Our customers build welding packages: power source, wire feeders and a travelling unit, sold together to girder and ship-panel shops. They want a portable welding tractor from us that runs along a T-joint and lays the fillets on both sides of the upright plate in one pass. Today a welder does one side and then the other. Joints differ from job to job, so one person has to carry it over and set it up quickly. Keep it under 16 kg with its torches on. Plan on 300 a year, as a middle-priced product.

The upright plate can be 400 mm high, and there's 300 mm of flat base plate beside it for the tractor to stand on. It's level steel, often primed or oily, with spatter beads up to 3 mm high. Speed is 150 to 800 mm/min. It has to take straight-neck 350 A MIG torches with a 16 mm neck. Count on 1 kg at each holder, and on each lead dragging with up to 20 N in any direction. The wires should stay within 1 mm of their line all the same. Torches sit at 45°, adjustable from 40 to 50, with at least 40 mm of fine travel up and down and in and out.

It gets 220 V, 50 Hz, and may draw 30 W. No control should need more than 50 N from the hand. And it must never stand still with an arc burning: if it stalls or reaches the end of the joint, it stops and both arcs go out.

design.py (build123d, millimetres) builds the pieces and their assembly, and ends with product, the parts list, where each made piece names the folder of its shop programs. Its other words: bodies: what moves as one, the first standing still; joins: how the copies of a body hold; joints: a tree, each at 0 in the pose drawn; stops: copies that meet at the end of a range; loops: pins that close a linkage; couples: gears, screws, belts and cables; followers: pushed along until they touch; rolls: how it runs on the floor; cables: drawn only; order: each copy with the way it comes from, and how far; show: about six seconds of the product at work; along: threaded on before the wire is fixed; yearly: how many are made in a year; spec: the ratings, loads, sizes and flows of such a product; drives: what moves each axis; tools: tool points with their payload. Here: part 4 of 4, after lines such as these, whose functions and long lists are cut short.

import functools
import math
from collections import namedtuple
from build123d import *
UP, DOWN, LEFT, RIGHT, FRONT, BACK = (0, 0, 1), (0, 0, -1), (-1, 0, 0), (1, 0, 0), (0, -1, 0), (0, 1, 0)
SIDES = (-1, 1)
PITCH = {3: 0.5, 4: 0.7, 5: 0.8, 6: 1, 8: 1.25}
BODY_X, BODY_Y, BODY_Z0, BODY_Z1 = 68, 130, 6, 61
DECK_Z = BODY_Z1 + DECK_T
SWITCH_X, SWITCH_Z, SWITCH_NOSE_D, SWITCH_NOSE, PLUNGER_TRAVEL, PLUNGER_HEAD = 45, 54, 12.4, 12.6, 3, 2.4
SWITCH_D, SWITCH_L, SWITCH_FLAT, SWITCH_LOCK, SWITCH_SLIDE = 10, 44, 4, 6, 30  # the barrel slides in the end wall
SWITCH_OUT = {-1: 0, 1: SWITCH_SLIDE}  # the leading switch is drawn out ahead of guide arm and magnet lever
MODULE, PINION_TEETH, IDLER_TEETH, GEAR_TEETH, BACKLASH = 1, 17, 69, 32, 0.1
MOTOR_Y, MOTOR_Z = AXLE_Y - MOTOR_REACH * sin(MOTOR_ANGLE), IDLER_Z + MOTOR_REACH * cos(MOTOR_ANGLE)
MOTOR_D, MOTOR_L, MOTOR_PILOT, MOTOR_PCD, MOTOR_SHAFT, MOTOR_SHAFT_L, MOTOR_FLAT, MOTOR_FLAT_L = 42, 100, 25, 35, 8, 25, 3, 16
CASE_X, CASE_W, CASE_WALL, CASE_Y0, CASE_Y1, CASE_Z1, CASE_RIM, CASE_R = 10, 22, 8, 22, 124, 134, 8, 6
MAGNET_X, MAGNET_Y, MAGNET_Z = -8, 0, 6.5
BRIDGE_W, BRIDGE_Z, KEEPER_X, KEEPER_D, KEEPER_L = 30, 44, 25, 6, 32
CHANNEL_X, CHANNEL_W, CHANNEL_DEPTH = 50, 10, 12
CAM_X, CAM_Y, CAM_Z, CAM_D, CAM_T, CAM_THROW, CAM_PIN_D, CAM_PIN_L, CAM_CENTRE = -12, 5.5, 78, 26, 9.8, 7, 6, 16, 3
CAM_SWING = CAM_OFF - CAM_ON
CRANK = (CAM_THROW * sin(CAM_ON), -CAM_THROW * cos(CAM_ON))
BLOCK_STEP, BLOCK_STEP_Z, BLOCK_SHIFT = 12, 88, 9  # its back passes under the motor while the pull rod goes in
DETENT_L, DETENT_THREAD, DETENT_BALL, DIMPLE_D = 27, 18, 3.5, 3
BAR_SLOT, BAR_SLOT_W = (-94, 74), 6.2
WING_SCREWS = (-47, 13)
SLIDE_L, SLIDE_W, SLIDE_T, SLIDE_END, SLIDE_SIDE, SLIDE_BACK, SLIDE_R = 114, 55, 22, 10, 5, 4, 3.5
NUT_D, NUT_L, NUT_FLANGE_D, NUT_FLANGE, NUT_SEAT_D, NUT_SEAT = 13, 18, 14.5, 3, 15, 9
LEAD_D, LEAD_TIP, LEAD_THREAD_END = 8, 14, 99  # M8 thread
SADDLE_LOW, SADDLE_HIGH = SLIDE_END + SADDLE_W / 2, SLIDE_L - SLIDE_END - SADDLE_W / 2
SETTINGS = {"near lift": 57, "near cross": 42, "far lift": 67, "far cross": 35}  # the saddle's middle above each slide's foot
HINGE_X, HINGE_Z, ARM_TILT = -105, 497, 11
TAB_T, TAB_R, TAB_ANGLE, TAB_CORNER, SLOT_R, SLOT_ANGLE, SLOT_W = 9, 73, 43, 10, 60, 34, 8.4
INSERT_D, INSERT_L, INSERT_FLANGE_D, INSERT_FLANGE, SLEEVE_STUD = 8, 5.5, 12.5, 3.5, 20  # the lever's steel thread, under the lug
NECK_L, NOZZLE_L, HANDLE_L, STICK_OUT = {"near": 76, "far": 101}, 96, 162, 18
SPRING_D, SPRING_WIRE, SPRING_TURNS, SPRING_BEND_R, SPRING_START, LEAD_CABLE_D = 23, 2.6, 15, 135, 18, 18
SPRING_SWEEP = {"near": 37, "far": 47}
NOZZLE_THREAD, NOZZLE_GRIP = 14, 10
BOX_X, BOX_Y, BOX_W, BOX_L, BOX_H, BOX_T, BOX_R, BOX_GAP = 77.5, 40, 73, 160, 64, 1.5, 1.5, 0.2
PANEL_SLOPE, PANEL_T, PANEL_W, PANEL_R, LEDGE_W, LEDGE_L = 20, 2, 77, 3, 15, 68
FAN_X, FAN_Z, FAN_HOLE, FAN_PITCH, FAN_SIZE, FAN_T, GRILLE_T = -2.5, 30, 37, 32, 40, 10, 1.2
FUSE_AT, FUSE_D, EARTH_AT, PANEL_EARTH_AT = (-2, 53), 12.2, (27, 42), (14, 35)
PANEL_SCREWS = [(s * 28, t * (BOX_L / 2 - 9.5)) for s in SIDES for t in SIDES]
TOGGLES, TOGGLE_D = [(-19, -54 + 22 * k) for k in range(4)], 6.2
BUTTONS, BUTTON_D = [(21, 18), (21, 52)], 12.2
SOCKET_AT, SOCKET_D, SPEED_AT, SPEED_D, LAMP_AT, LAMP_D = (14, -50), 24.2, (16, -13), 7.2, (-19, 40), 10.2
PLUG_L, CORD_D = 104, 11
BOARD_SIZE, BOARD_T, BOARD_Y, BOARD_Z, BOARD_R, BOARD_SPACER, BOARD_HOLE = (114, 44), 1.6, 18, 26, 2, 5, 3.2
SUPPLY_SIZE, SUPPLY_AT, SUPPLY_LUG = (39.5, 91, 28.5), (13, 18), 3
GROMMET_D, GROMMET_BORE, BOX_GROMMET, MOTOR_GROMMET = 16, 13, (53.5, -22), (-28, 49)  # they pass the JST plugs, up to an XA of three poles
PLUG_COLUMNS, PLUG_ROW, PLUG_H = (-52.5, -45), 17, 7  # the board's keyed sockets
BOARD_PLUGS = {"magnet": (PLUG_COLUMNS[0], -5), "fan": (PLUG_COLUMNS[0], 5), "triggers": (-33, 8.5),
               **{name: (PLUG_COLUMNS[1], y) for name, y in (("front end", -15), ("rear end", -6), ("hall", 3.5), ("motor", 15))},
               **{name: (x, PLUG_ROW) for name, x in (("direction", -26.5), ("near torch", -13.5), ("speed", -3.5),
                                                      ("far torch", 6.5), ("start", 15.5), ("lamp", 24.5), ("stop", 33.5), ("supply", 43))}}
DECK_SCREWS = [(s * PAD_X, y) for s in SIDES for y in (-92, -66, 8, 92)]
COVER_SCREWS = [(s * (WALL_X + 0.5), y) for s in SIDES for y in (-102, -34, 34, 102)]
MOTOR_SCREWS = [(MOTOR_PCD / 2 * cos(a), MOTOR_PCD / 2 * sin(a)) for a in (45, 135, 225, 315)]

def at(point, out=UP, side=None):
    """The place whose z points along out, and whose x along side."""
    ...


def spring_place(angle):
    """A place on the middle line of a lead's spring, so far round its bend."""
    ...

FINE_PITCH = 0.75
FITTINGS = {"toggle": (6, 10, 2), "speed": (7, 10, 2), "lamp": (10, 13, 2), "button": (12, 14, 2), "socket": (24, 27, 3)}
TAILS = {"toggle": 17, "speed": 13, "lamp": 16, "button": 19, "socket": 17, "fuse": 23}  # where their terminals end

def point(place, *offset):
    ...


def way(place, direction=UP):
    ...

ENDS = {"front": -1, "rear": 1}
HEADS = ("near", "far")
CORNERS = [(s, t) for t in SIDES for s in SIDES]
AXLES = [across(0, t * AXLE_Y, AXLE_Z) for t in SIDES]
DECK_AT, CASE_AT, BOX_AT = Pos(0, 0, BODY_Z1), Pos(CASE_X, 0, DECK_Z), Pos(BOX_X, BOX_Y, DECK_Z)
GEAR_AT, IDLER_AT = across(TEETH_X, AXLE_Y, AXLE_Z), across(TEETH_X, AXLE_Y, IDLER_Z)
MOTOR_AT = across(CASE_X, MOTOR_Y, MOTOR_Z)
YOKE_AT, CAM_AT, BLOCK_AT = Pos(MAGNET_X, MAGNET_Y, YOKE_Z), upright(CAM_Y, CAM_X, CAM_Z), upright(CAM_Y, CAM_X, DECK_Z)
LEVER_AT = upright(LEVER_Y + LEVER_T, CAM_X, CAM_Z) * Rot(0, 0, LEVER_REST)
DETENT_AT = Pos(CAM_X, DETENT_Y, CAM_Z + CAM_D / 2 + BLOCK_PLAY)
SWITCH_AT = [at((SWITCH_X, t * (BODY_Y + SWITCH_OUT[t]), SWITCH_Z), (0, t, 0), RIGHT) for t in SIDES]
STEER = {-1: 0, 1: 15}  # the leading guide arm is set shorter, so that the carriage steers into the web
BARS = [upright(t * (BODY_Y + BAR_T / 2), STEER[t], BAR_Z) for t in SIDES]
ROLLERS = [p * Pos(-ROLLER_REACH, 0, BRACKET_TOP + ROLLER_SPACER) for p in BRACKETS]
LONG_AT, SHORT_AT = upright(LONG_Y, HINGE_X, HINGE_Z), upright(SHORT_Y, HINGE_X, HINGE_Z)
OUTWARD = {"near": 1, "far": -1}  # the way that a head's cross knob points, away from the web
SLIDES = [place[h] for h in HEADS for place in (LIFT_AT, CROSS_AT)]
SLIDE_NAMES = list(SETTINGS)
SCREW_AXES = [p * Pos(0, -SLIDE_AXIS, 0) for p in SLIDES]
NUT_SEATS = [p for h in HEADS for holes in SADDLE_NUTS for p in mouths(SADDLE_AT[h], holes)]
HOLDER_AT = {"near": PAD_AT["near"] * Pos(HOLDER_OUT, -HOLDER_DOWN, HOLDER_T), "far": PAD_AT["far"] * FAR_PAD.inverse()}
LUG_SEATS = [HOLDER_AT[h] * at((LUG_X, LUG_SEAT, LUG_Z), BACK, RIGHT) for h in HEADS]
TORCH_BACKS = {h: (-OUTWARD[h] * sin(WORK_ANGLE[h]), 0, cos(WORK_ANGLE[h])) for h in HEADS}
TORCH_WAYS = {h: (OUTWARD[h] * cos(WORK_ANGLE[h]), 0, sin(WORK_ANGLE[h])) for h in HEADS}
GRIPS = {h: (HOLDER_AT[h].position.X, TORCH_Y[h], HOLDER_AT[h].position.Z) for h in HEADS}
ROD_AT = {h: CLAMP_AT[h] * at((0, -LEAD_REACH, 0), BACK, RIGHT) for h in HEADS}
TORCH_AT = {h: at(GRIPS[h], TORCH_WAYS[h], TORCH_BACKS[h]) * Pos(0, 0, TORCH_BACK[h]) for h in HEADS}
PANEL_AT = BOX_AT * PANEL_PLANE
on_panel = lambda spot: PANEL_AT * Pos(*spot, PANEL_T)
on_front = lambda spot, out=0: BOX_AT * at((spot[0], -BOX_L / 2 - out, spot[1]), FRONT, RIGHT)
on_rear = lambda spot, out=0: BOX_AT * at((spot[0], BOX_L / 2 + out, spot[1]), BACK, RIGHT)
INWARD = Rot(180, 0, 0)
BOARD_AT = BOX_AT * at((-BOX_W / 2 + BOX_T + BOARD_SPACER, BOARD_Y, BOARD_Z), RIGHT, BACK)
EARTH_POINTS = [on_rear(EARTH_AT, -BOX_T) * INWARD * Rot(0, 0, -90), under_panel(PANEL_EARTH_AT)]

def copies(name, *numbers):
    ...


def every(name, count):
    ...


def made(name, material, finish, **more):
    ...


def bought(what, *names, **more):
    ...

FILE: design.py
def thread(male, d, start, end, pitch=None):
    return {"male": male, "d": d, "pitch": pitch or PITCH[d], "from": list(start), "to": list(end)}


def screws(what, *names):
    return bought(what, *names, finish="zinc steel")


def spring_pins(size, *names):
    return bought(f"spring pin ISO 8752 {size}", *names, material="spring steel", finish="steel")


def fitting(kind, start, end):
    return [thread(True, FITTINGS[kind][0], (0, 0, start), (0, 0, end), FINE_PITCH)]


def thin_nut(kind, *names):
    d, _, height = FITTINGS[kind]
    return bought(f"thin panel nut M{d}x{FINE_PITCH}", *names, material="brass", finish="nickel",
                  threads=[thread(False, d, (0, 0, 0), (0, 0, height), FINE_PITCH)])


def neck(name, length, grams):
    return bought(TORCH, name, material="brass", finish="black paint", grams=grams,
                  threads=[thread(True, NOZZLE_THREAD, (0, 0, -length), (0, 0, -length - NOZZLE_GRIP), 1)])


def put(names, out=UP, travel=40, **more):
    return {"put": [names] if isinstance(names, str) else names, "from": list(out), "travel": travel, **more}


def group(name, first, *steps):
    return {"group": name, "steps": [{"put": [first] if isinstance(first, str) else first}, *steps]}


def against(direction):
    return tuple(-v for v in direction)


SILVER, ALLOY, PLATE, STAINLESS = "#c9c4d2 paint", "aluminium 6061-T6", "aluminium 5052-H32", "stainless steel 303"
GEAR_STEEL = "alloy steel 42CrMo4"  # bought quenched and tempered
GEARMOTOR = "DC motor 24 V 12 W 5100 rpm, with 42 mm gearhead 500:1 (3 N m, 4.5 N m for short, 200 N radial) and Hall encoder"
MAGNET = "NdFeB block magnet 60x30x10 N42SH (150 C), two holes countersunk in its {} face"
DETENT = "ball spring plunger M6x27 with limit switch, normally closed, 24 V 20 mA, ball 3.5, 13 N, with thread lock"
KNOB = "star knob 38 with stud M6x25"
POTENTIOMETER = "panel potentiometer 10k, shaft 6"
END_SWITCH = "limit switch with stop plunger, plain barrel 10 with clamping flat, normally closed, 24 V 3 A"
TORCH = "MIG welding torch 350 A with straight neck"
PLUG = "circular plug 6+PE 250 V 10 A, 4 kV between contacts, with boot and cord grip"
PIECES = {
    **made("Chassis", "aluminium A356", SILVER), **made("Deck", PLATE, "aluminium"), **made("Bottom cover", "stainless steel 304", "stainless steel"),
    **made("Spatter shield", "copper", "copper"), **made("Axle", STAINLESS, "stainless steel"),
    **made("Wheel hub", ALLOY, "black aluminium"),
    **made("Tyre", "rubber EPDM", "black rubber"), **made("Axle gasket", "silicone", "red rubber"),
    **made("Pinion", GEAR_STEEL, "blackened steel"), **made("Idler gear", GEAR_STEEL, "blackened steel"), **made("Axle gear", GEAR_STEEL, "blackened steel"),
    **made("Idler pin", "steel C45", "steel"), **made("Gear case", ALLOY, "aluminium"), **made("Gear lid", ALLOY, "aluminium"),
    **made("Magnet yoke", "mild steel S235", "zinc steel"), **made("Pull rod", GEAR_STEEL, "blackened steel"),
    **made("Magnet bush", "phosphor bronze", "bronze"), **made("Camshaft", GEAR_STEEL, "blackened steel"), **made("Crank block", ALLOY, "aluminium"),
    **made("Magnet lever", "mild steel S235", "zinc steel"), **made("Guide bar", "mild steel S235", "zinc steel"), **made("Roller bracket", "steel DC01", "copper"),
    **made("Roller post", ALLOY, "aluminium"), **made("Guide roller", "PTFE", "white plastic"), **made("Stand", ALLOY, "aluminium"),
    **made("Column plate", ALLOY, "aluminium"), **made("Rear post", ALLOY, "aluminium"),
    **made("Long frame", "aluminium A356", SILVER), **made("Short frame", "aluminium A356", SILVER), **made("Outer arm", "aluminium A356", SILVER),
    **made("Tie rod", "steel C45", "chrome"), **made("Slide body", ALLOY, "aluminium"), **made("Saddle", ALLOY, "grey aluminium"),
    **made("Slide screw", STAINLESS, "stainless steel", threads=[thread(True, LEAD_D, (0, 0, LEAD_TIP), (0, 0, LEAD_THREAD_END))]),
    **made("Slide nut", "brass C360", "brass", threads=[thread(False, LEAD_D, (0, 0, NUT_FLANGE), (0, 0, NUT_FLANGE - NUT_L))]),
    **made("Screw bush", "brass C360", "nickel"), **made("Holder bracket", "aluminium A356", SILVER), **made("Holder rod", "brass C360", "brass"),
    **made("Torch clamp", ALLOY, "#1e1c20 paint"), **made("Insulating sleeve", "phenolic laminate", "#2a1c18 plastic"),
    **made("Control box", "steel DC01", SILVER), **made("Panel", PLATE, "aluminium"), **made("Control board", "FR4", "green"),
    **made("Screw collar", STAINLESS, "stainless steel"), **made("Far bracket", "aluminium A356", SILVER),
    **made("Chain shoe", "brass C360", "brass"), **made("Motor guard", PLATE, "aluminium"), **made("Lever brake", "phenolic laminate", "#2a1c18 plastic"),
    # Wheel, motor, magnet, pull, roller, brake and set screws go in with thread locker.
    **screws("ISO10642 M4x12", "Deck screw"), **screws("ISO7380 M4x12", "Box screw"), **screws("ISO7380 M4x10", "Shield screw"),
    **screws("ISO10642 M3x10", "Deck end screw"), **screws("ISO7380 M4x8", "Earth screw"), **screws("ISO4762 M4x30", "Bracket screw"),
    **screws("ISO7380 M3x8", "Guard screw"), **screws("ISO7380 M3x6", "Panel screw", "Filter screw"), **screws("ISO7380 M3x5", "Board screw"),
    **screws("ISO7380 M3x20", "Fan screw"), **screws("ISO10642 M4x16", "Magnet screw"), **screws("ISO4762 M3x10", "Lid screw"),
    **screws("ISO4762 M4x10", "Motor screw"), **screws("ISO4762 M4x12", "Case screw"),
    **screws("ISO4762 M4x16", "Shoe screw"), **screws("ISO4762 M4x50", "Block screw"), **screws("ISO4762 M4x25", "Brake mount screw"),
    **screws("ISO4762 M5x25", "Brake screw"), **screws("ISO7380 M6x45", "Stop screw"),
    **screws("ISO4762 M5x12", "Wheel screw"), **screws("ISO4762 M5x16", "Holder screw"),
    **screws("ISO4762 M5x20", "Roller screw", "Column screw", "Pad screw", "Pivot screw"),
    **screws("ISO4762 M6x16", "Gusset screw", "Long foot screw"), **screws("ISO4762 M6x25", "Foot screw"),
    **screws("ISO4762 M6x20", "Pull screw", "Short foot screw"), **screws("ISO4762 M8x25", "Tie screw"),
    **screws("ISO4026 M4x20", "Switch lock screw"), **screws("ISO4026 M4x4", "Rod set screw"),
    **screws("ISO4026 M4x6", "Gear set screw"), **screws("ISO4026 M6x25", "Buffer screw"),
    **bought("ultra-low head socket screw M3x8, head 6x0.8", "Cover screw", material="steel", finish="zinc steel", threads=[thread(True, 3, (0, 0, 0), (0, 0, -8))]),
    **bought("ISO4032 M3", "Fan nut", "Board nut", "Supply nut"), **bought("ISO4032 M4", "Earth nut"),
    **bought("ISO4032 M5", "Roller nut"), **bought("ISO4032 M6", "Buffer nut", "Stop nut"),
    **bought("ISO7089 M6", "Wing washer", "Sleeve washer"), **bought("ISO7089 M5", "Column washer", "Pad washer"), **bought("ISO7089 M4", "Shoe washer"),
    **bought("CLINCH M3", "Ledge nut", "Guard nut", "Filter nut"), **bought("STUD M3x8", "Supply stud"), **bought("STUD M4x8", "Earth stud"),
    **bought("ISO2338 4x10", "Lid dowel", "Column dowel", "Pad dowel"), **bought("ISO2338 4x12", "Deck dowel"), **bought("ISO2338 4x16", "Foot dowel"),
    **bought("ISO2338 6x32", "Keeper pin"), **bought("hardened dowel pin ISO 8734 6x16", "Crank pin", material="hardened steel", finish="steel"),
    **spring_pins("3x20", "Sprocket pin", "Lever pin"), **spring_pins("3x16", "Knob pin"), **spring_pins("3x12", "Collar pin"),
    **bought("toothed lock washer DIN 6797 M4", "Earth washer", material="spring steel", finish="zinc steel"),
    **bought("BEARING 6000", "Axle bearing inner ring", "Axle bearing outer ring"),
    **bought("BEARING 625", "Roller bearing inner ring", "Roller bearing outer ring"),
    **bought("BEARING 6801", "Pinion bearing inner ring", "Pinion bearing outer ring"),
    **bought("sintered bronze bush ISO 2795 10x14x12", "Idler bush", "Camshaft bush", material="sintered bronze", finish="bronze"),
    **bought("grease nipple DIN 71412 M6", "Grease nipple", material="steel", finish="zinc steel", threads=[thread(True, 6, (0, 0, 0), (0, 0, -5.5))]),
    **bought(DETENT, "Detent", material="steel", finish="nickel", threads=[thread(True, 6, (0, 0, 0), (0, 0, DETENT_THREAD))]),
    **bought(DETENT, "Detent ball", material="hardened steel", finish="steel"),
    **bought("ball knob DIN 319 25 with stud M6x10", "Lever ball", material="bakelite", finish="black plastic",
             grams=14, threads=[thread(True, 6, (0, 0, 0), (0, 0, -10))]),
    **bought("stack of eight disc springs DIN 2093 A 10 in series, 330 N at 4.5", "Brake spring", material="spring steel", finish="blackened steel"),
    **bought("elastomer spring ISO 10069 CR 25x32", "Lever stop", material="rubber CR", finish="black rubber"),
    **bought("spacer 6.4x10x32", "Stop spacer", material="steel", finish="zinc steel"),
    **bought("washer ISO 7093 6.4x18x1.6", "Stop washer", material="steel", finish="zinc steel"),
    **bought("knurled press-in insert M6x9 with flange, hardened", "Sleeve insert", material="steel", finish="zinc steel",
             threads=[thread(False, 6, (0, 0, INSERT_FLANGE), (0, 0, -INSERT_L))]),
    **bought("circlip DIN 472 26x1.2", "Circlip", material="spring steel", finish="blackened steel", flexible=True),
    **bought("parallel key DIN 6885 3x3x8", "Wheel key", material="steel", finish="steel"),
    **bought("parallel key DIN 6885 4x4x14", "Gear key", material="steel", finish="steel"),
    **bought("washer 5.5x18x2", "Wheel washer", material="steel", finish="zinc steel"),
    **bought("washer 8.4x20x2", "Arch washer", material="steel", finish="zinc steel"),
    **bought("washer 5.3x15x1.2", "Roller washer", material="brass", finish="brass"),
    **bought("spacer 5.3x8x3", "Roller spacer", material="stainless steel", finish="stainless steel"),
    **bought("hexagon spacer M3x5, male and female", "Board spacer", material="brass", finish="nickel",
             threads=[thread(False, 3, (0, 0, 0), (0, 0, BOARD_SPACER - 0.6)), thread(True, 3, (0, 0, BOARD_SPACER), (0, 0, BOARD_SPACER + 6))]),
    **bought("sprocket 25H, 14 teeth, bore 12", "Sprocket", material="steel", finish="blackened steel"),
    **bought("roller chain 25H, 64 links", "Chain", material="steel", finish="steel", grams=65),
    **bought(GEARMOTOR, "Gearmotor", material="steel", finish="black paint", grams=560,
             threads=[thread(False, 4, (x, y, 0), (x, y, -9)) for x, y in MOTOR_SCREWS]),
    **bought(GEARMOTOR, "Gearmotor shaft", material="steel", finish="steel", grams=14),
    **bought(MAGNET.format("north"), "Magnet", material="NdFeB", finish="nickel", grams=132),
    **bought(MAGNET.format("south"), "South magnet", material="NdFeB", finish="nickel", grams=132),
    **bought(END_SWITCH, "End switch", material="brass", finish="nickel", grams=28),
    **bought(END_SWITCH, "End switch plunger", material="steel", finish="blackened steel"),
    **bought("wing screw DIN 316 M6x25", "Wing screw", material="steel", finish="zinc steel", threads=[thread(True, 6, (0, 0, 0), (0, 0, -25))]),
    **bought("hardened ground shaft 10 f8 x 110", "Guide rod", material="hardened shaft steel", finish="chrome"),
    **bought("lobed hand knob 40, bore 8, chromed zinc", "Slide knob", material="zinc", finish="chrome", grams=75),
    **bought(KNOB, "Clamp knob", material="bakelite", finish="black plastic", grams=32, threads=[thread(True, 6, (0, 0, 0), (0, 0, -25))]),
    **bought(KNOB, "Knob cap", material="steel", finish="zinc steel"), **bought(TORCH, "Handle screw", material="steel", finish="zinc steel"),
    **bought("ball clamp lever M6x20, chromed", "Sleeve lever", material="zinc", finish="chrome", grams=51,
             threads=[thread(True, 6, (0, 0, 0), (0, 0, -SLEEVE_STUD))]),
    **bought("ball clamp lever M8x25, chromed", "Arch lever", material="zinc", finish="chrome", grams=56, threads=[thread(True, 8, (0, 0, 0), (0, 0, -25))]),
    **bought(TORCH, "Blue torch handle", material="PA6-GF30", finish="#27307a plastic", grams=260),
    **bought(TORCH, "Red torch handle", material="PA6-GF30", finish="#8c1f2a plastic", grams=260),
    **neck("Blue torch neck", NECK_L["near"], 150), **neck("Red torch neck", NECK_L["far"], 170),
    **bought("MIG gas nozzle M14x1, mouth 12", "Torch nozzle", material="copper", finish="copper",
             threads=[thread(False, NOZZLE_THREAD, (0, 0, 0), (0, 0, -NOZZLE_GRIP - 2), 1)]),
    **bought(TORCH, "Blue torch spring", "Red torch spring", material="spring steel", finish="steel"),
    **bought("fan 40x40x10, 24 V 1.5 W", "Fan", material="PBT-GF30", finish="black plastic", grams=14),
    **bought("wire fan guard 40", "Fan guard", material="steel", finish="chrome"),
    **bought("fan filter 40, stainless mesh 0.5 in a frame", "Dust filter", material="stainless steel", finish="stainless steel", grams=3),
    **bought("enclosed power supply 220 V AC to 24 V 30 W, covered screw terminals", "Power supply", material="PC V0", finish="black plastic", grams=120),
    **bought("panel fuse holder 5x20 for a D-hole, with fuse 250 V 3 A", "Fuse holder", material="bakelite",
             finish="black plastic", grams=9, threads=fitting("button", 0, -10)),
    **bought("ring terminal M4", "Earth tag", material="copper", finish="tin"),
    **bought("rubber grommet 13 in 16, grip 1.5", "Box grommet", material="rubber", finish="black rubber"),
    **bought("rubber grommet 13 in 16, grip 3", "Deck grommet", material="rubber", finish="black rubber"),
    **bought("toggle switch on-off 250 V 3 A, for a D-hole", "Power switch", "Torch switch", material="bakelite",
             finish="black plastic", grams=6, threads=fitting("toggle", -PANEL_T, 5)),
    **bought("toggle switch two-pole on-off-on 28 V 5 A, for a D-hole", "Direction switch", material="bakelite",
             finish="black plastic", grams=6, threads=fitting("toggle", -PANEL_T, 5)),
    **bought("toggle half boot on a brass nut M6x0.75", "Toggle boot", material="brass", finish="black plastic",
             grams=3, threads=[thread(False, 6, (0, 0, 0), (0, 0, 6), FINE_PITCH)]),
    **bought("push button switch 12 mm, normally open, 24 V 3 A", "Start button", material="PC",
             finish="black plastic", grams=10, threads=fitting("button", 0, -10)),
    **bought("push button switch 12 mm, normally closed, 24 V 3 A", "Stop button", material="PC",
             finish="black plastic", grams=10, threads=fitting("button", 0, -10)),
    **bought("LED indicator lamp 10 mm, 24 V 0.2 W", "Power lamp", material="PC", finish="red plastic", grams=3, threads=fitting("lamp", 0, -9)),
    **bought(POTENTIOMETER, "Speed potentiometer", material="steel", finish="zinc steel", grams=8, threads=fitting("speed", -PANEL_T, 4)),
    **bought(POTENTIOMETER, "Potentiometer shaft", material="aluminium", finish="aluminium"),
    **thin_nut("button", "Button nut", "Fuse nut"), **thin_nut("lamp", "Lamp nut"),
    **thin_nut("speed", "Potentiometer nut"), **thin_nut("socket", "Socket nut"),
    **bought("skirted control knob 32, bore 6", "Speed knob", material="ABS", finish="black plastic", grams=9),
    **bought("circular panel socket 6+PE 250 V 10 A for a D-hole, crimp contacts in closed chambers, 4 kV between them", "Socket", material="zinc",
             finish="nickel", grams=35, threads=fitting("socket", 2.5, 11) + fitting("socket", 0, -8)),
    **bought(PLUG, "Plug", material="zinc", finish="nickel", grams=45, threads=[thread(False, FITTINGS["socket"][0], (0, 0, 3.5), (0, 0, 11), FINE_PITCH)]),
    **bought(PLUG, "Plug boot", material="rubber", finish="black rubber", grams=30),
}


def wound(**strokes):
    """The turns of the knobs that move the slides by so many millimetres."""
    return {name.replace("_", " ") + " knob": mm * 360 / PITCH[LEAD_D] * (1 if "cross" in name else -1) for name, mm in strokes.items()}


# The far wire is first moved out of the way of the floor, and of the spatter shield.
FIRST = {"far lift": {"after": {"far work angle": -12}}, "far work angle": {"after": wound(far_lift=14)},
         "arch": {"after": {"far work angle": 6, **wound(far_lift=14)}}}
BODIES = {"frame": ["Chassis-1"], "idler": ["Idler gear-1", "Idler bush-1"], "rotor": ["Gearmotor shaft-1", "Pinion-1", "Pinion bearing inner ring-1"],
          "magnet": ["Magnet yoke-1", "Magnet-1", "South magnet-1", *every("Magnet screw", 4), "Keeper pin-1", "Pull rod-1", "Pull screw-1"],
          "magnet lever": ["Camshaft-1", "Crank pin-1", "Magnet lever-1", "Lever pin-1", "Lever ball-1"], "detent": ["Detent ball-1"],
          "dial": ["Potentiometer shaft-1", "Speed knob-1"],
          "arm": ["Outer arm-1", *every("Pad washer", 2), *every("Pad screw", 2), "Arch washer-1", "Arch lever-1"]}
JOINTS = [
    {"name": "idler", "type": "hinge", "on": "frame", "moves": "idler", "at": point(IDLER_AT), "axis": RIGHT},
    {"name": "rotor", "type": "hinge", "on": "frame", "moves": "rotor", "at": point(MOTOR_AT), "axis": RIGHT},
    {"name": "speed dial", "type": "hinge", "on": "frame", "moves": "dial", "at": point(on_panel(SPEED_AT)), "axis": way(PANEL_AT), "range": [-150, 150]},
    {"name": "magnet lift", "type": "slide", "on": "frame", "moves": "magnet", "at": (MAGNET_X, MAGNET_Y, BODY_Z1), "axis": UP, "range": [0, CAM_THROW - CRANK[1]]},
    {"name": "detent", "type": "slide", "on": "frame", "moves": "detent", "at": point(DETENT_AT), "axis": UP, "range": [0, 1]},
    {"name": "magnet lever", "type": "hinge", "on": "frame", "moves": "magnet lever", "at": point(CAM_AT),
     "axis": FRONT, "range": [0, CAM_SWING], "holds_by": ["Lever brake-1", "Camshaft-1"]},
    {"name": "arch", "type": "hinge", "on": "frame", "moves": "arm", "at": point(LONG_AT), "axis": BACK,
     "range": [-ARM_TILT, SLOT_ANGLE - ARM_TILT], "holds_by": ["Arch washer-1", "Long frame-1"], **FIRST["arch"]}]
STOPS = [{"joint": "arch", "at": end, "between": ["Arch lever-1", "Long frame-1"]} for end in JOINTS[-1]["range"]]
STOPS += [{"joint": "magnet lever", "at": 0, "between": ["Magnet lever-1", "Lever stop-1"]},
          {"joint": "magnet lift", "at": 0, "between": ["Pull rod-1", "Magnet bush-1"]},
          {"joint": "magnet lever", "at": CAM_SWING, "between": ["Crank pin-1", "Pull rod-1"]}]
COUPLES = [{"follows": "idler", "drive": "travel", "ratio": -GEAR_TEETH / IDLER_TEETH, "between": ["Idler gear-1", "Axle gear-1"]},
           {"follows": "rotor", "drive": "idler", "ratio": -IDLER_TEETH / PINION_TEETH, "between": ["Pinion-1", "Idler gear-1"]},
           {"follows": "front axle", "drive": "travel", "between": ["Sprocket-1", "Sprocket-2"], "belt": "Chain-1"}]
CLINCHED = [*every("Ledge nut", 4), *every("Filter nut", 4), *every("Supply stud", 2)]
DOWELLED = {"Chassis-1": [*every("Deck dowel", 2), *every("Foot dowel", 4)], "Gear case-1": ["Lid dowel-1"],
            "Stand-1": copies("Column dowel", 1, 2), "Long frame-1": copies("Column dowel", 3, 4),
            **{f"Slide body-{k}": copies("Pad dowel", 2 * k - 1, 2 * k) for k in range(1, 5)}}
# The glue of bushes and slide nuts is retaining compound.
JOINS = [["Idler pin-1", "Gear case-1", "press"], ["Magnet bush-1", "Chassis-1", "glue"],
         ["Keeper pin-1", "Magnet yoke-1", "press"], ["Lever pin-1", "Camshaft-1", "press"], ["Crank pin-1", "Camshaft-1", "press"],
         ["Idler bush-1", "Idler gear-1", "press"], ["Camshaft bush-1", "Crank block-1", "press"], ["Camshaft bush-2", "Rear post-1", "press"],
         ["Pinion bearing outer ring-1", "Gear lid-1", "press"], *[[part, "Motor guard-1", "press"] for part in every("Guard nut", 2)],
         ["Gear key-1", "Axle-2", "press"], ["Earth stud-1", "Panel-1", "press"],
         ["Speed knob-1", "Potentiometer shaft-1", "press"],  # the shaft is knurled
         *[[part, "Control box-1", "press"] for part in CLINCHED],
         *[[part, holder, "press"] for holder, parts in DOWELLED.items() for part in parts]]

for n, (end, t) in enumerate(ENDS.items(), 1):
    pair = (2 * n - 1, 2 * n)
    BODIES[f"{end} axle"] = [f"Axle-{n}", f"Sprocket-{n}", f"Sprocket pin-{n}",
                             *[c for name in ("Axle bearing inner ring", "Wheel hub", "Tyre", "Wheel key", "Wheel washer", "Wheel screw")
                               for c in copies(name, *pair)]]
    BODIES[f"{end} guide"] = [f"Guide bar-{n}", f"Roller post-{n}", f"Roller bracket-{n}", *copies("Bracket screw", *pair), *copies("Roller spacer", n, n + 2),
                              f"Roller bearing inner ring-{n}", f"Roller washer-{n}", f"Roller screw-{n}", f"Roller nut-{n}"]
    BODIES[f"{end} roller"] = [f"Guide roller-{n}", f"Roller bearing outer ring-{n}"]
    BODIES[f"{end} switch"] = [f"End switch-{n}", f"End switch plunger-{n}"]
    drawn = [-SWITCH_OUT[t], SWITCH_SLIDE - SWITCH_OUT[t]]
    reach = [WING_SCREWS[1] - BAR_SLOT[1] - STEER[t], WING_SCREWS[0] - BAR_SLOT[0] - STEER[t]]
    JOINTS += [{"name": "travel" if t > 0 else "front axle", "type": "hinge", "on": "frame", "moves": f"{end} axle",
                "at": point(AXLES[n - 1]), "axis": RIGHT},
               {"name": f"{end} guide", "type": "slide", "on": "frame", "moves": f"{end} guide", "at": point(BARS[n - 1]), "axis": RIGHT,
                "range": reach, "holds_by": [f"Wing washer-{pair[0]}", f"Guide bar-{n}"]},
               {"name": f"{end} roller", "type": "hinge", "on": f"{end} guide", "moves": f"{end} roller", "at": point(ROLLERS[n - 1]), "axis": UP},
               {"name": f"{end} switch", "type": "slide", "on": "frame", "moves": f"{end} switch", "at": (SWITCH_X, t * BODY_Y, SWITCH_Z), "axis": (0, t, 0),
                "range": drawn, "holds_by": [f"Switch lock screw-{n}", f"End switch-{n}"]}]
    STOPS += [{"joint": f"{end} switch", "at": value, "between": [f"End switch-{n}", stop]} for value, stop in zip(drawn, ("Chassis-1", f"Switch lock screw-{n}"))]
    STOPS += [{"joint": f"{end} guide", "at": value, "between": [f"Guide bar-{n}", f"Wing screw-{k}"]} for value, k in zip(reach, pair[::-1])]
    JOINS += [[f"Sprocket pin-{n}", f"Axle-{n}", "press"], [f"Roller bearing outer ring-{n}", f"Guide roller-{n}", "press"]]
    for k in pair:
        JOINS += [[f"Tyre-{k}", f"Wheel hub-{k}", "overmould"], [f"Axle bearing inner ring-{k}", f"Axle-{n}", "press"],
                  [f"Wheel key-{k}", f"Axle-{n}", "press"], [f"Axle gasket-{k}", "Chassis-1", "glue"], [f"Circlip-{k}", "Chassis-1", "snap"]]
BODIES["rear axle"] += ["Axle gear-1", "Gear key-1", "Gear set screw-1"]

slide_shell = lambda k: [f"Slide body-{k}", f"Screw bush-{k}", *[c for name in ("Guide rod", "Rod set screw", "Pad dowel") for c in copies(name, 2 * k - 1, 2 * k)]]
HOLDERS = {"near": "Holder bracket-1", "far": "Far bracket-1"}
TORCHES = {h: [*copies("Handle screw", 2 * n - 1, 2 * n), *[f"{colour} torch {part}-1" for part in ("handle", "spring", "neck")]]
           for n, (h, colour) in enumerate(zip(HEADS, ("Blue", "Red")), 1)}
# Each rod turns in its sleeve until the torch meets the plug or the floor. It also slides there, when its lever is loose
SWING = {"near": [-6, 17], "far": [-65, 13]}
for n, h in enumerate(HEADS, 1):
    lift, cross, base = 2 * n - 1, 2 * n, "frame" if h == "near" else "arm"
    BODIES[base] += slide_shell(lift)
    BODIES[f"{h} saddle"] = [f"Saddle-{n}", *copies("Slide nut", lift, cross)]
    BODIES[f"{h} cross"] = [*slide_shell(cross), HOLDERS[h], *copies("Holder screw", lift, cross), *[f"Sleeve {part}-{n}" for part in ("insert", "washer", "lever")]]
    BODIES[f"{h} rod"] = [f"Holder rod-{n}"]
    BODIES[f"{h} torch"] = [*TORCHES[h], *[f"{name}-{n}" for name in ("Torch clamp", "Pivot screw", "Clamp knob", "Knob cap", "Insulating sleeve", "Torch nozzle")]]
    for k, on, moves, carrier, sign in ((lift, base, f"{h} saddle", base, 1), (cross, f"{h} saddle", f"{h} cross", f"{h} cross", -1)):
        name, axis = SLIDE_NAMES[k - 1], way(SLIDES[k - 1])
        travel = sorted(sign * (end - SETTINGS[name]) for end in (SADDLE_LOW, SADDLE_HIGH))
        BODIES[f"{name} screw"] = [f"{piece}-{k}" for piece in ("Slide screw", "Screw collar", "Collar pin", "Slide knob", "Knob pin")]
        JOINTS += [{"name": name, "type": "slide", "on": on, "moves": moves,
                    "at": point(SCREW_AXES[k - 1], 0, 0, SETTINGS[name]), "axis": axis, "range": travel, **FIRST.get(name, {})},
                   {"name": f"{name} knob", "type": "hinge", "on": carrier, "moves": f"{name} screw",
                    "at": point(SCREW_AXES[k - 1], 0, 0, SLIDE_L), "axis": axis,
                    "range": sorted(-sign * end * 360 / PITCH[LEAD_D] for end in travel), **FIRST.get(name, {})}]
        COUPLES += [{"follows": name, "drive": f"{name} knob", "ratio": -sign * PITCH[LEAD_D] / 360, "between": [f"Slide nut-{k}", f"Slide screw-{k}"]}]
        STOPS += [{"joint": name, "at": end, "between": [f"Saddle-{n}", f"Slide body-{k}"]} for end in travel]
        JOINS += [[f"Slide nut-{k}", f"Saddle-{n}", "glue"], [f"Screw bush-{k}", f"Slide body-{k}", "glue"],
                  [f"Knob pin-{k}", f"Slide screw-{k}", "press"], [f"Collar pin-{k}", f"Slide screw-{k}", "press"]]
    JOINTS += [{"name": f"{h} work angle", "type": "hinge", "on": f"{h} cross", "moves": f"{h} rod", "at": point(HOLDER_AT[h]), "axis": (0, -OUTWARD[h], 0),
                "range": SWING[h], "holds_by": [HOLDERS[h], f"Holder rod-{n}"], **FIRST.get(f"{h} work angle", {})},
               {"name": f"{h} lead angle", "type": "hinge", "on": f"{h} rod", "moves": f"{h} torch", "at": point(ROD_AT[h]), "axis": way(ROD_AT[h], RIGHT),
                "range": [-5, 5], "holds_by": [f"Torch clamp-{n}", f"Holder rod-{n}"]}]
    STOPS += [{"joint": f"{h} lead angle", "at": end, "between": [f"Torch clamp-{n}", f"Holder rod-{n}"]} for end in (-5, 5)]
    JOINS += [[f"Torch clamp-{n}", f"Insulating sleeve-{n}", "clamp"], [f"Insulating sleeve-{n}", TORCHES[h][-1], "clamp"],
              [f"Sleeve insert-{n}", HOLDERS[h], "press"]]


def axle_end_steps(k):
    out = (CORNERS[k - 1][0], 0, 0)
    return [put([f"Axle bearing inner ring-{k}", f"Axle bearing outer ring-{k}"], out, 45), put(f"Circlip-{k}", out),
            put(f"Axle gasket-{k}", out), put(f"Wheel key-{k}", UP, 15),
            group(f"wheel {k}", f"Wheel hub-{k}", put(f"Tyre-{k}", out, 30)), put(f"@wheel {k}", out),
            put(f"Wheel washer-{k}", out, 15), put(f"Wheel screw-{k}", out, 20)]


def guide_steps(n):
    out, pair = (0, SIDES[n - 1], 0), (2 * n - 1, 2 * n)
    return [group(f"roller {n}", f"Guide roller-{n}", put([f"Roller bearing inner ring-{n}", f"Roller bearing outer ring-{n}"], DOWN, 15)),
            group(f"guide arm {n}", f"Guide bar-{n}", put(f"Roller post-{n}", LEFT), put(f"Roller bracket-{n}", LEFT),
                  put(copies("Bracket screw", *pair), LEFT), put(f"Roller spacer-{n}"), put(f"@roller {n}"),
                  put(f"Roller spacer-{n + 2}"), put(f"Roller washer-{n}"), put(f"Roller screw-{n}"), put(f"Roller nut-{n}", DOWN, 15)),
            put(f"@guide arm {n}", out), put(copies("Wing washer", *pair), out), put(copies("Wing screw", *pair), out)]


def slide_steps(k):
    """The rods go through body and saddle; then the screw goes through bush and collar into the nut, and the knob on it."""
    top, face, side = way(SLIDES[k - 1]), way(SLIDES[k - 1], BACK), way(SLIDES[k - 1], RIGHT)
    return [put(copies("Guide rod", 2 * k - 1, 2 * k), top, 125), put(f"Screw bush-{k}", top, 20),
            put(f"Screw collar-{k}", face, 20), put(f"Slide screw-{k}", top, 110), put(f"Collar pin-{k}", face, 15),
            put(f"Slide knob-{k}", top, 30), put(f"Knob pin-{k}", side, 25), put(copies("Rod set screw", 2 * k - 1, 2 * k), face, 10),
            put(copies("Pad dowel", 2 * k - 1, 2 * k), against(face), 15)]

def head_steps(n):
    """Both slides on their saddle, the bracket, and the rod with its torch clamp."""
    h, lift, cross = HEADS[n - 1], 2 * n - 1, 2 * n
    back, lug = TORCH_BACKS[h], way(LUG_SEATS[n - 1])
    return [group(f"{h} holder", f"Holder rod-{n}", put(f"Torch clamp-{n}", BACK), put(f"Pivot screw-{n}", back),
                  put(f"Insulating sleeve-{n}", TORCH_WAYS[h]), put([f"Clamp knob-{n}", f"Knob cap-{n}"], back)),
            group(f"{h} bracket", HOLDERS[h], put(f"Sleeve insert-{n}", against(lug), 15)),
            group(f"{h} head", f"Saddle-{n}", *[put(f"Slide nut-{k}", way(NUT_SEATS[k - 1]), 35) for k in (lift, cross)],
                  put(f"Slide body-{lift}", FRONT), *slide_steps(lift), put(f"Slide body-{cross}", BACK), *slide_steps(cross),
                  put(f"@{h} bracket", BACK, 70), put(copies("Holder screw", lift, cross), BACK, 60),
                  put(f"@{h} holder", BACK, 115), put(f"Sleeve washer-{n}", lug, 15), put(f"Sleeve lever-{n}", lug, 25))]


def torch_steps(n):
    h = HEADS[n - 1]
    return [put(TORCHES[h], TORCH_WAYS[h], 220), put(f"Torch nozzle-{n}", against(TORCH_WAYS[h]), 125)]


def boxed_in(names):
    """What lies against the box's left wall comes down the middle, clear of the rear ledge."""
    return {"put": names, "path": [[18, 0, 0], [0, -14, 0], [0, 0, 80]]}


def under_ledge(k):
    x, y = PANEL_SCREWS[k - 1]
    return {"put": [f"Ledge nut-{k}"], "path": [[5 * v for v in PANEL_DOWN], [0, -math.copysign(15, y), 0], [0, 0, 40]]}


PANEL_UP, PANEL_DOWN = way(PANEL_AT), way(PANEL_AT, DOWN)
ORDER = [
    {"put": ["Chassis-1"]}, put("Magnet bush-1"), put([*every("Deck dowel", 2), *copies("Foot dowel", 3, 4)]), put([*every("Sprocket", 2), "Axle gear-1"], UP, 60),
    put("Axle-1", LEFT, 190), group("rear axle", "Axle-2", put("Gear key-1")), put("@rear axle", LEFT, 190),
    put(every("Sprocket pin", 2), UP, 60), put("Gear set screw-1", DOWN, 20),
    *[step for k in range(1, 5) for step in axle_end_steps(k)], {"put": ["Chain-1"], "in_place": "opened"},
    put("Chain shoe-1", DOWN), put(every("Shoe washer", 2), RIGHT), put(every("Shoe screw", 2), RIGHT),
    *[put([f"End switch{part}-{n}" for part in ("", " plunger")], (0, t, 0), 50) for n, t in enumerate(SIDES, 1)],
    put(every("Switch lock screw", 2), RIGHT),
    group("motor", ["Gearmotor-1", "Gearmotor shaft-1"], put("Pinion-1", RIGHT)), group("idler", "Idler gear-1", put("Idler bush-1", RIGHT)),
    group("lid", "Gear lid-1", put(["Pinion bearing inner ring-1", "Pinion bearing outer ring-1"], LEFT)),
    group("gear case", "Gear case-1", put("Idler pin-1", RIGHT), put("Lid dowel-1", RIGHT), put("Grease nipple-1", BACK),
          put("@motor", LEFT), put(every("Motor screw", 4), RIGHT), put("@idler", RIGHT), put("@lid", RIGHT), put(every("Lid screw", 4), RIGHT)),
    group("guard", "Motor guard-1", put(every("Guard nut", 2), UP, 10)),
    group("deck", "Deck-1", put("Buffer screw-1", FRONT), put("Buffer nut-1", FRONT), put("Buffer nut-2", BACK, 10), put("Stop screw-1", FRONT, 50),
          *[put(name, BACK, 50) for name in ("Stop spacer-1", "Lever stop-1", "Stop washer-1", "Stop nut-1")],
          put("Deck grommet-1", UP, 15), put("@gear case", UP, 40), put(every("Case screw", 3), DOWN), put("@guard", LEFT, 70), put(every("Guard screw", 2), DOWN)),
    put("@deck", UP, 60), put(every("Deck screw", len(DECK_SCREWS)) + every("Deck end screw", 4)),
    group("post", "Rear post-1", put("Camshaft bush-2", BACK)), put("@post"), put(copies("Foot screw", 3, 4), DOWN, 70),
    group("crank block", "Crank block-1", put("Camshaft bush-1", BACK)), put("@crank block"),
    group("crank", "Camshaft-1", put("Crank pin-1", FRONT, 20)), put("@crank", FRONT, 170),  # the pin is pressed in on the bench
    put("Pull rod-1", UP, 80, aside=dict.fromkeys(["Crank block-1", "Camshaft bush-1", "Camshaft-1", "Crank pin-1"], [0, BLOCK_SHIFT, 0])),
    put(every("Block screw", 2), UP, 60), put(["Detent-1", "Detent ball-1"]),
    put("Lever brake-1", BACK, 60), put(every("Brake mount screw", 2), BACK), put("Brake spring-1", UP, 30), put("Brake screw-1", UP, 40),
    group("lever", "Magnet lever-1", put("Lever ball-1", way(LEVER_AT, RIGHT))), put("@lever", BACK), put("Lever pin-1", way(LEVER_AT, BACK)),
    group("magnet carrier", "Magnet yoke-1", put("Keeper pin-1"), put(["Magnet-1", "South magnet-1"], DOWN), put(every("Magnet screw", 4), DOWN)),
    put("@magnet carrier", DOWN, 80), put("Pull screw-1", DOWN),
    group("stand", "Stand-1", put(DOWELLED["Stand-1"], FRONT)), put(copies("Foot dowel", 1, 2)), put("@stand"), put(copies("Foot screw", 1, 2), DOWN, 70),
    group("board", "Control board-1", put(every("Board spacer", 4), LEFT, 15), put(every("Board nut", 4), RIGHT, 15)),
    group("box", "Control box-1", *[under_ledge(k) for k in range(1, 5)], put(every("Supply stud", 2), DOWN),
          {"put": every("Filter nut", 4), "path": [[0, -20, 0], [0, 0, 80]]},
          put("Box grommet-1", UP, 90), put("Fan-1", BACK, 20), put("Dust filter-1", BACK, 20), put("Fan guard-1", FRONT), put(every("Fan screw", 4), FRONT),
          put(every("Fan nut", 4), BACK, 15), put("Dust filter-2", BACK), put(every("Filter screw", 4), BACK),
          boxed_in(["@board"]), put(every("Board screw", 4), LEFT),
          put("Power supply-1", UP, 80), put(every("Supply nut", 2), UP, 80), put("Fuse holder-1", BACK), put("Fuse nut-1", FRONT, 30),
          put("Earth screw-1", BACK), put("Earth tag-1", FRONT, 15), put("Earth washer-1", FRONT, 15), put("Earth nut-1", FRONT, 15)),
    put("@box"), put(every("Box screw", 3), UP, 90),  # the leads are led through from below and plugged in, before the cover closes their way
    put("Bottom cover-1", DOWN), put(every("Cover screw", len(COVER_SCREWS)), DOWN), put("Spatter shield-1", LEFT), put(every("Shield screw", 2), LEFT),
    *guide_steps(1), *guide_steps(2),
    group("panel", "Panel-1", put("Earth stud-1", PANEL_UP), *[put(f"Earth {part}-2", PANEL_DOWN, 15) for part in ("tag", "washer", "nut")],
          put(["Power switch-1", "Direction switch-1", *every("Torch switch", 2)], PANEL_DOWN), put(every("Toggle boot", 4), PANEL_UP),
          put(["Start button-1", "Stop button-1", "Power lamp-1", "Socket-1"], PANEL_UP),
          put([*every("Button nut", 2), "Lamp nut-1", "Socket nut-1"], PANEL_DOWN),
          put(["Speed potentiometer-1", "Potentiometer shaft-1"], PANEL_DOWN), put("Potentiometer nut-1", PANEL_UP), put("Speed knob-1", PANEL_UP)),
    put("@panel", PANEL_UP), put(every("Panel screw", 4), PANEL_UP), put(["Plug-1", "Plug boot-1"], PANEL_UP),
    group("arch", "Long frame-1", put(DOWELLED["Long frame-1"], BACK), put("Column plate-1", BACK), put(every("Long foot screw", 2), BACK),
          put("Outer arm-1", BACK), put(every("Tie rod", 2), BACK),
          put(copies("Tie screw", 1, 2), FRONT), put("Arch washer-1", FRONT), put("Arch lever-1", FRONT),
          put("Short frame-1", BACK), put(copies("Tie screw", 3, 4), BACK)),
    {"put": ["@arch"], "path": [[0, -8, 0], [0, 0, 200]]}, put(every("Column washer", 4), FRONT, 10),
    put([*every("Column screw", 4), "Gusset screw-1"], FRONT), put(every("Short foot screw", 2), BACK),
    *head_steps(1), {"put": ["@near head"], "path": [[0, 8, 0], [0, 0, 100], [-200, 0, 0]]},
    put(copies("Column washer", 5, 6), FRONT, 10), put(copies("Column screw", 5, 6), FRONT),
    *head_steps(2), put("@far head", BACK), put(every("Pad washer", 2), FRONT, 10), put(every("Pad screw", 2), FRONT), *torch_steps(1), *torch_steps(2)]


def lead(d, colour, *through, body="frame", start=None):
    """A cable through points; where a place is given instead, it runs along that place's z. Its first end may lie on another body."""
    bodies = [start or body] + [body] * (len(through) - 1)
    return {"d": d, "finish": f"{colour} rubber", "through": [[b, point(p), way(p)] if isinstance(p, Location) else [b, p] for b, p in zip(bodies, through)]}


def twin(colour, *through, **more):
    """Two wires side by side."""
    return [lead(1.3, colour, *[Pos(d, d, d) * p if isinstance(p, Location) else point(Pos(d, d, d), *p) for p in through], **more) for d in (-0.75, 0.75)]


def coil(place, r, turns, pitch):
    """Turns about a place's z, which end on its x."""
    return [point(place * Rot(0, 0, -45 * k), r, 0, -pitch * k / 8) for k in range(round(8 * turns), -1, -1)]


def torch_lead(h, *beyond):
    inside = [TORCH_AT[h] * spring_place(SPRING_SWEEP[h] * k / 3) for k in range(4)]
    return lead(LEAD_CABLE_D, "#2b2a30", *inside, *beyond, body=f"{h} torch")


def through_deck(dx, dy):
    """Two places in the deck's grommet, beside its middle."""
    return [at((MOTOR_GROMMET[0] + dx, MOTOR_GROMMET[1] + dy, z), DOWN) for z in (DECK_Z + 3, BODY_Z1 - 1)]


def into_box(dx, dy):
    """A place in the box's grommet, beside its middle."""
    return at((BOX_GROMMET[0] + dx, BOX_GROMMET[1] + dy, DECK_Z + 3))


def in_channel(dx, dz=2):
    """Two places in the bridge's channel, on the way to the front."""
    return [at((CHANNEL_X + dx, MAGNET_Y + y, BODY_Z1 - CHANNEL_DEPTH + dz), FRONT) for y in (BRIDGE_W / 2 - 2, -BRIDGE_W / 4)]


def motor_lead(d, colour, side, *in_box):
    """From the motor's cap, behind the guard and under the deck, into the box."""
    x, y = MOTOR_GROMMET[0], MOTOR_GROMMET[1] + 2 * side
    return lead(d, colour, at((CASE_X - MOTOR_L + 6, MOTOR_Y + 2 * side, MOTOR_Z - MOTOR_D / 2 + 3), DOWN), at((-60, y, 76.5), RIGHT), at((x - 12, y, 76.5), RIGHT),
                *through_deck(0, 2 * side), (x + 13, y - 3, 49), at((28, 39 + 2 * side, 50), (1, -0.2, 0)),
                *in_channel(1.6 * side - 1.5), into_box(1.8 * side - 1, 0), *in_box)


def end_leads(end, *in_box):
    """Coiled behind the switch, so that they follow its barrel and stay clear of the chain."""
    t = ENDS[end]
    near_box = [*in_channel(2.8), into_box(3, 1.5)] if t > 0 else [into_box(0, -4)]
    return twin("grey", point(SWITCH_AT[SIDES.index(t)], 0, 0, -SWITCH_L), *coil(at((SWITCH_X, t * CURL_END, SWITCH_Z), (0, -t, 0), RIGHT), *CURL),
                *near_box, *in_box, socket(f"{end} end"), start=f"{end} switch")


def service_loop(plug, turns):
    """The spare length of a lead from the panel, coiled in front of its plug."""
    return [*coil(BOX_AT * at((LOOP_X, BOARD_Y + BOARD_PLUGS[plug][0], LOOP_Z), BACK, DOWN), LOOP_R, turns, LOOP_PITCH), socket(plug)]


LOOP_X, LOOP_Z, LOOP_R, LOOP_PITCH = -8, 51, 9, 3
CURL_END, CURL = 48, (4.5, 3, 8)  # radius, turns and pitch
boxed = lambda *spots: [point(BOX_AT, *spot) for spot in spots]
socket = lambda name: BOARD_AT * Pos(*BOARD_PLUGS[name], BOARD_T + PLUG_H) * INWARD
tail = lambda kind, spot, dx=0, dy=0: point(on_panel(spot), dx, dy, -TAILS[kind])
terminal = lambda end, dx: BOX_AT * at((SUPPLY_AT[0] - 5 + dx, SUPPLY_AT[1] + end * (SUPPLY_SIZE[1] / 2 - 5), BOX_T + 14), DOWN)
FUSE_TAGS = [point(on_rear(FUSE_AT), 3, 2.5 * s, -TAILS["fuse"]) for s in (1, -1)]
BOX_EARTH, PANEL_EARTH = (point(p, 10, 0, 0.8) for p in EARTH_POINTS)

# Supply
#   220 V AC, 0.3 A: cord, 6+PE plug, 3 A fuse and power switch in the live core, power supply; box and panel each have their own earth stud.
#   Live and neutral are double-insulated and shrunk over their tags. They run along the low wall, and their spare length lies in front of the supply.
#   24 V, 1.25 A: power supply to board; its minus is bonded to earth. 5 V, 50 mA: the board's 78M05, for controller, Hall sensor and potentiometer.
#   The fan blows in through one filter and out through the other, so that the box stands under pressure against fume.
# Drivers and inputs
#   Motor: a DRV8870 bridge that limits it to 0.33 A, the run relay's contact (2 A), two-core lead. It has no brake; its 941:1 gearing holds the carriage.
#   Hall sensor: controller input, three-core lead. Potentiometer: analogue input, three-core lead. Fan and lamp: 24 V, a two-core lead each.
#   Start and stop buttons: in the run relay's coil circuit, two wires each. Stop drops the motor and both torches.
#   Direction switch, five-core lead: one pole puts the leading end switch in that circuit, and opens it in the middle; the other tells the controller the way.
#   End switches and the detent's switch, two wires each: all three hold the interlock relay. Without it the carriage moves only while start is held,
#   never into a pressed end switch, and with its arcs out; it stays out until start is let go.
#   Torch switches: in the coil circuits of two relays, whose contacts go out by the plug to the triggers of the wire feeders. They are fed through the
#   interlock, and the controller lets them close only while Hall pulses come; after 0.3 s without any it drops the run relay too.
#   Every low-voltage lead ends in a plug on the board. Every lead to the panel has 100 mm to spare, and the socket's earth wire is the last to go taut.
CABLES = [
    lead(CORD_D, "#2b2a30", on_panel(SOCKET_AT) * Pos(0, 0, PLUG_L - 12), on_panel(SOCKET_AT) * Pos(0, 0, PLUG_L), (142, -22, 236),
         (140, -46, 180), (137, -64, 105), (150, -85, 35), at((215, -125, CORD_D / 2), (1, -0.5, 0))),
    torch_lead("near", (220, -30, 221), (257, -35, 141), (280, -45, 55), at((335, -75, LEAD_CABLE_D / 2), (1, -0.6, 0))),
    torch_lead("far", (-620, 70, 285), (-703, 66, 241), (-794, 60, 178), (-903, 52, 85), at((-1020, 42, LEAD_CABLE_D / 2), LEFT)),
    lead(3, "brown", tail("socket", SOCKET_AT, 4, -3),
         *boxed((24, -72, 31), (27, -72, 11), (22, -56, 4), (18, -26, 27), (25, -9, 35), (32, 19, 35), (32, 27, 34), (25, 47, 33), (12, 56, 38)), FUSE_TAGS[0]),
    lead(3, "brown", FUSE_TAGS[1], *boxed((11, 66, 55), (24, 69, 46), (30, 63, 40), (28, 28, 37), (31, -4, 41), (32, -23, 44), (29, -55, 50), (6, -71, 54)),
         tail("toggle", TOGGLES[0], 3, -2)),
    lead(3, "brown", tail("toggle", TOGGLES[0], 2, 2),
         *boxed((-15, -62, 30), (-1, -59, 9), (21, -57, 10), (28, -51, 34), (13, -37, 43), (6, -29, 36), (5, -27, 33)), terminal(-1, -5)),
    lead(3, "blue", tail("socket", SOCKET_AT, 0, -5),
         *boxed((-1, -58, 36), (-7, -61, 24), (-3, -64, 12), (25, -65, 13), (31, -52, 38), (19, -35, 41)), terminal(-1, 3)),
    lead(1.8, "green", tail("socket", SOCKET_AT, 6, 2),
         *boxed((26, -59, 38), (33, -74, 23), (24, -76, 10), (8, -39, 8), (16, -31, 17), (23, -29, 27), (27, -24, 37), (29, -12, 44), (30, 67, 31)), BOX_EARTH),
    lead(1.8, "green", PANEL_EARTH, *boxed((32, 22, 49), (27, -1, 49), (9, 0, 55), (4, 14, 56), (12, 31, 53), (19, 39, 51), (32, 63, 42)), BOX_EARTH),
    lead(1.8, "green", terminal(1, 6) * INWARD, *boxed((21, 69, 30)), BOX_EARTH),
    lead(3, "red", terminal(1, 0) * INWARD, *boxed((6, 59, 25), (0, 60, 34)), socket("supply")),
    lead(3, "grey", tail("socket", SOCKET_AT, -5, 0),
         *boxed((4, -48, 42), (-6, -29, 22), (-12, -23, 24), (-17, -20, 31), (-20, -20, 42), (-5, -28, 61), (9, -27, 53), (9, -23, 45)), socket("triggers")),
    lead(3, "grey", tail("toggle", TOGGLES[1], 3, 0), *boxed((-17, -21, 57)), *service_loop("direction", 2.5)),
    *twin("white", tail("toggle", TOGGLES[2], 3, 2), *boxed((-14, -5, 59)), *service_loop("near torch", 2.5)),
    *twin("white", tail("toggle", TOGGLES[3], 3, 2), *boxed((-17, 15, 57)), *service_loop("far torch", 2.5)),
    *twin("red", tail("lamp", LAMP_AT, 3, -2), *boxed((-17, 37, 58)), *service_loop("lamp", 2.5)),
    lead(3, "grey", tail("speed", SPEED_AT, -5, 6), *boxed((4, 4, 45)), *service_loop("speed", 2)),
    *twin("green", tail("button", BUTTONS[0], -4, 2), *boxed((1, 25, 41)), *service_loop("start", 2)),
    *twin("red", tail("button", BUTTONS[1], -2, 0), *boxed((4, 49, 40)), *service_loop("stop", 2)),
    *twin("black", point(on_front((FAN_X - 10, FAN_Z + FAN_SIZE / 2), -BOX_T - FAN_T)), *boxed((-5, -60, 44), (-6, -41, 33)), socket("fan")),
    motor_lead(3.2, "black", -1, *boxed((-21, -60, 19), (-8, -36, 38)), socket("motor")),
    motor_lead(3, "grey", 1, *boxed((-10, -39, 28), (-15, -29, 30)), socket("hall")),
    *end_leads("front", *boxed((-18, -62, 11), (-12, -31, 12))),
    *end_leads("rear", *boxed((-10, -43, 21), (-11, -33, 21))),
    *twin("black", DETENT_AT * Pos(0, 0, DETENT_L), (-12, 16, 124), (-12, 22, 117), (-15, 23, 102), (-19, 31, 90), (-23, 44, 77),
          *through_deck(4, 0), (-16, 46, 55), at((28, 39, 55), (1, -0.2, 0)), *in_channel(-1, 5.5), into_box(-1.5, 3),
          *boxed((-16, -52, 18), (-15, -38, 21)), socket("magnet"))]

SET_DOWN = {"arch": 20, "magnet lever": CAM_SWING, "front guide": -20, "rear guide": -20, **wound(near_lift=15, near_cross=8, far_lift=14)}
# Both wires at 45 degrees, in the corners on each side of an 8 mm web.
AIM = {"near work angle": 4, "far work angle": -3, "near lead angle": 4, "far lead angle": 4, "speed dial": 100,
       **wound(near_lift=-15, near_cross=-2, far_lift=-14, far_cross=-7)}

product = {
    "name": "Double-sided fillet welding carriage",
    "yearly": 300,
    "pieces": PIECES, "bodies": BODIES, "joins": JOINS, "joints": JOINTS, "stops": STOPS, "couples": COUPLES, "cables": CABLES, "order": ORDER,
    # North and south together pull about 390 N across their 6.5 mm gap, and 70 N when lifted, which keeps it upright on steel.
    # It is set down on steel only while its arch is open.
    "loops": [{"between": ["magnet", "magnet lever"], "type": "slot", "at": point(CAM_AT, *CRANK, CAM_Y - MAGNET_Y), "axis": FRONT, "along": RIGHT}],
    "followers": [{"joint": "detent", "between": ["Detent ball-1", "Camshaft-1"], "toward": -1}],
    "rolls": {"along": BACK, "wheels": [["front axle", "Tyre-1", "Tyre-2"], ["travel", "Tyre-3", "Tyre-4"]], "driven_by": "travel"},
    # 4800 rpm through 941:1 turn the 50 mm wheels at 5.1 rpm, which is 800 mm/min; the gearhead's 3 N m give 5 N m at the axles, or 200 N of pull.
    "drives": [{"joint": "travel", "by": ["Gearmotor-1", "Gearmotor shaft-1"], "rated": 5, "peak": 5, "speed": 30.6, "brake": False}],
    "tools": [{"on": f"Torch clamp-{n}", "at": GRIPS[h], "payload_kg": 1} for n, h in enumerate(HEADS, 1)],
    "spec": {"grams": 13100, "volts": 220, "watts": 30},
    "show": [{"move": {**SET_DOWN, "front switch": SWITCH_SLIDE}, "seconds": 1},
             {"move": {**dict.fromkeys(SET_DOWN, 0), **AIM}, "seconds": 1.5},
             {"move": {"travel": -720}, "seconds": 3.5, "steady": True}],
}
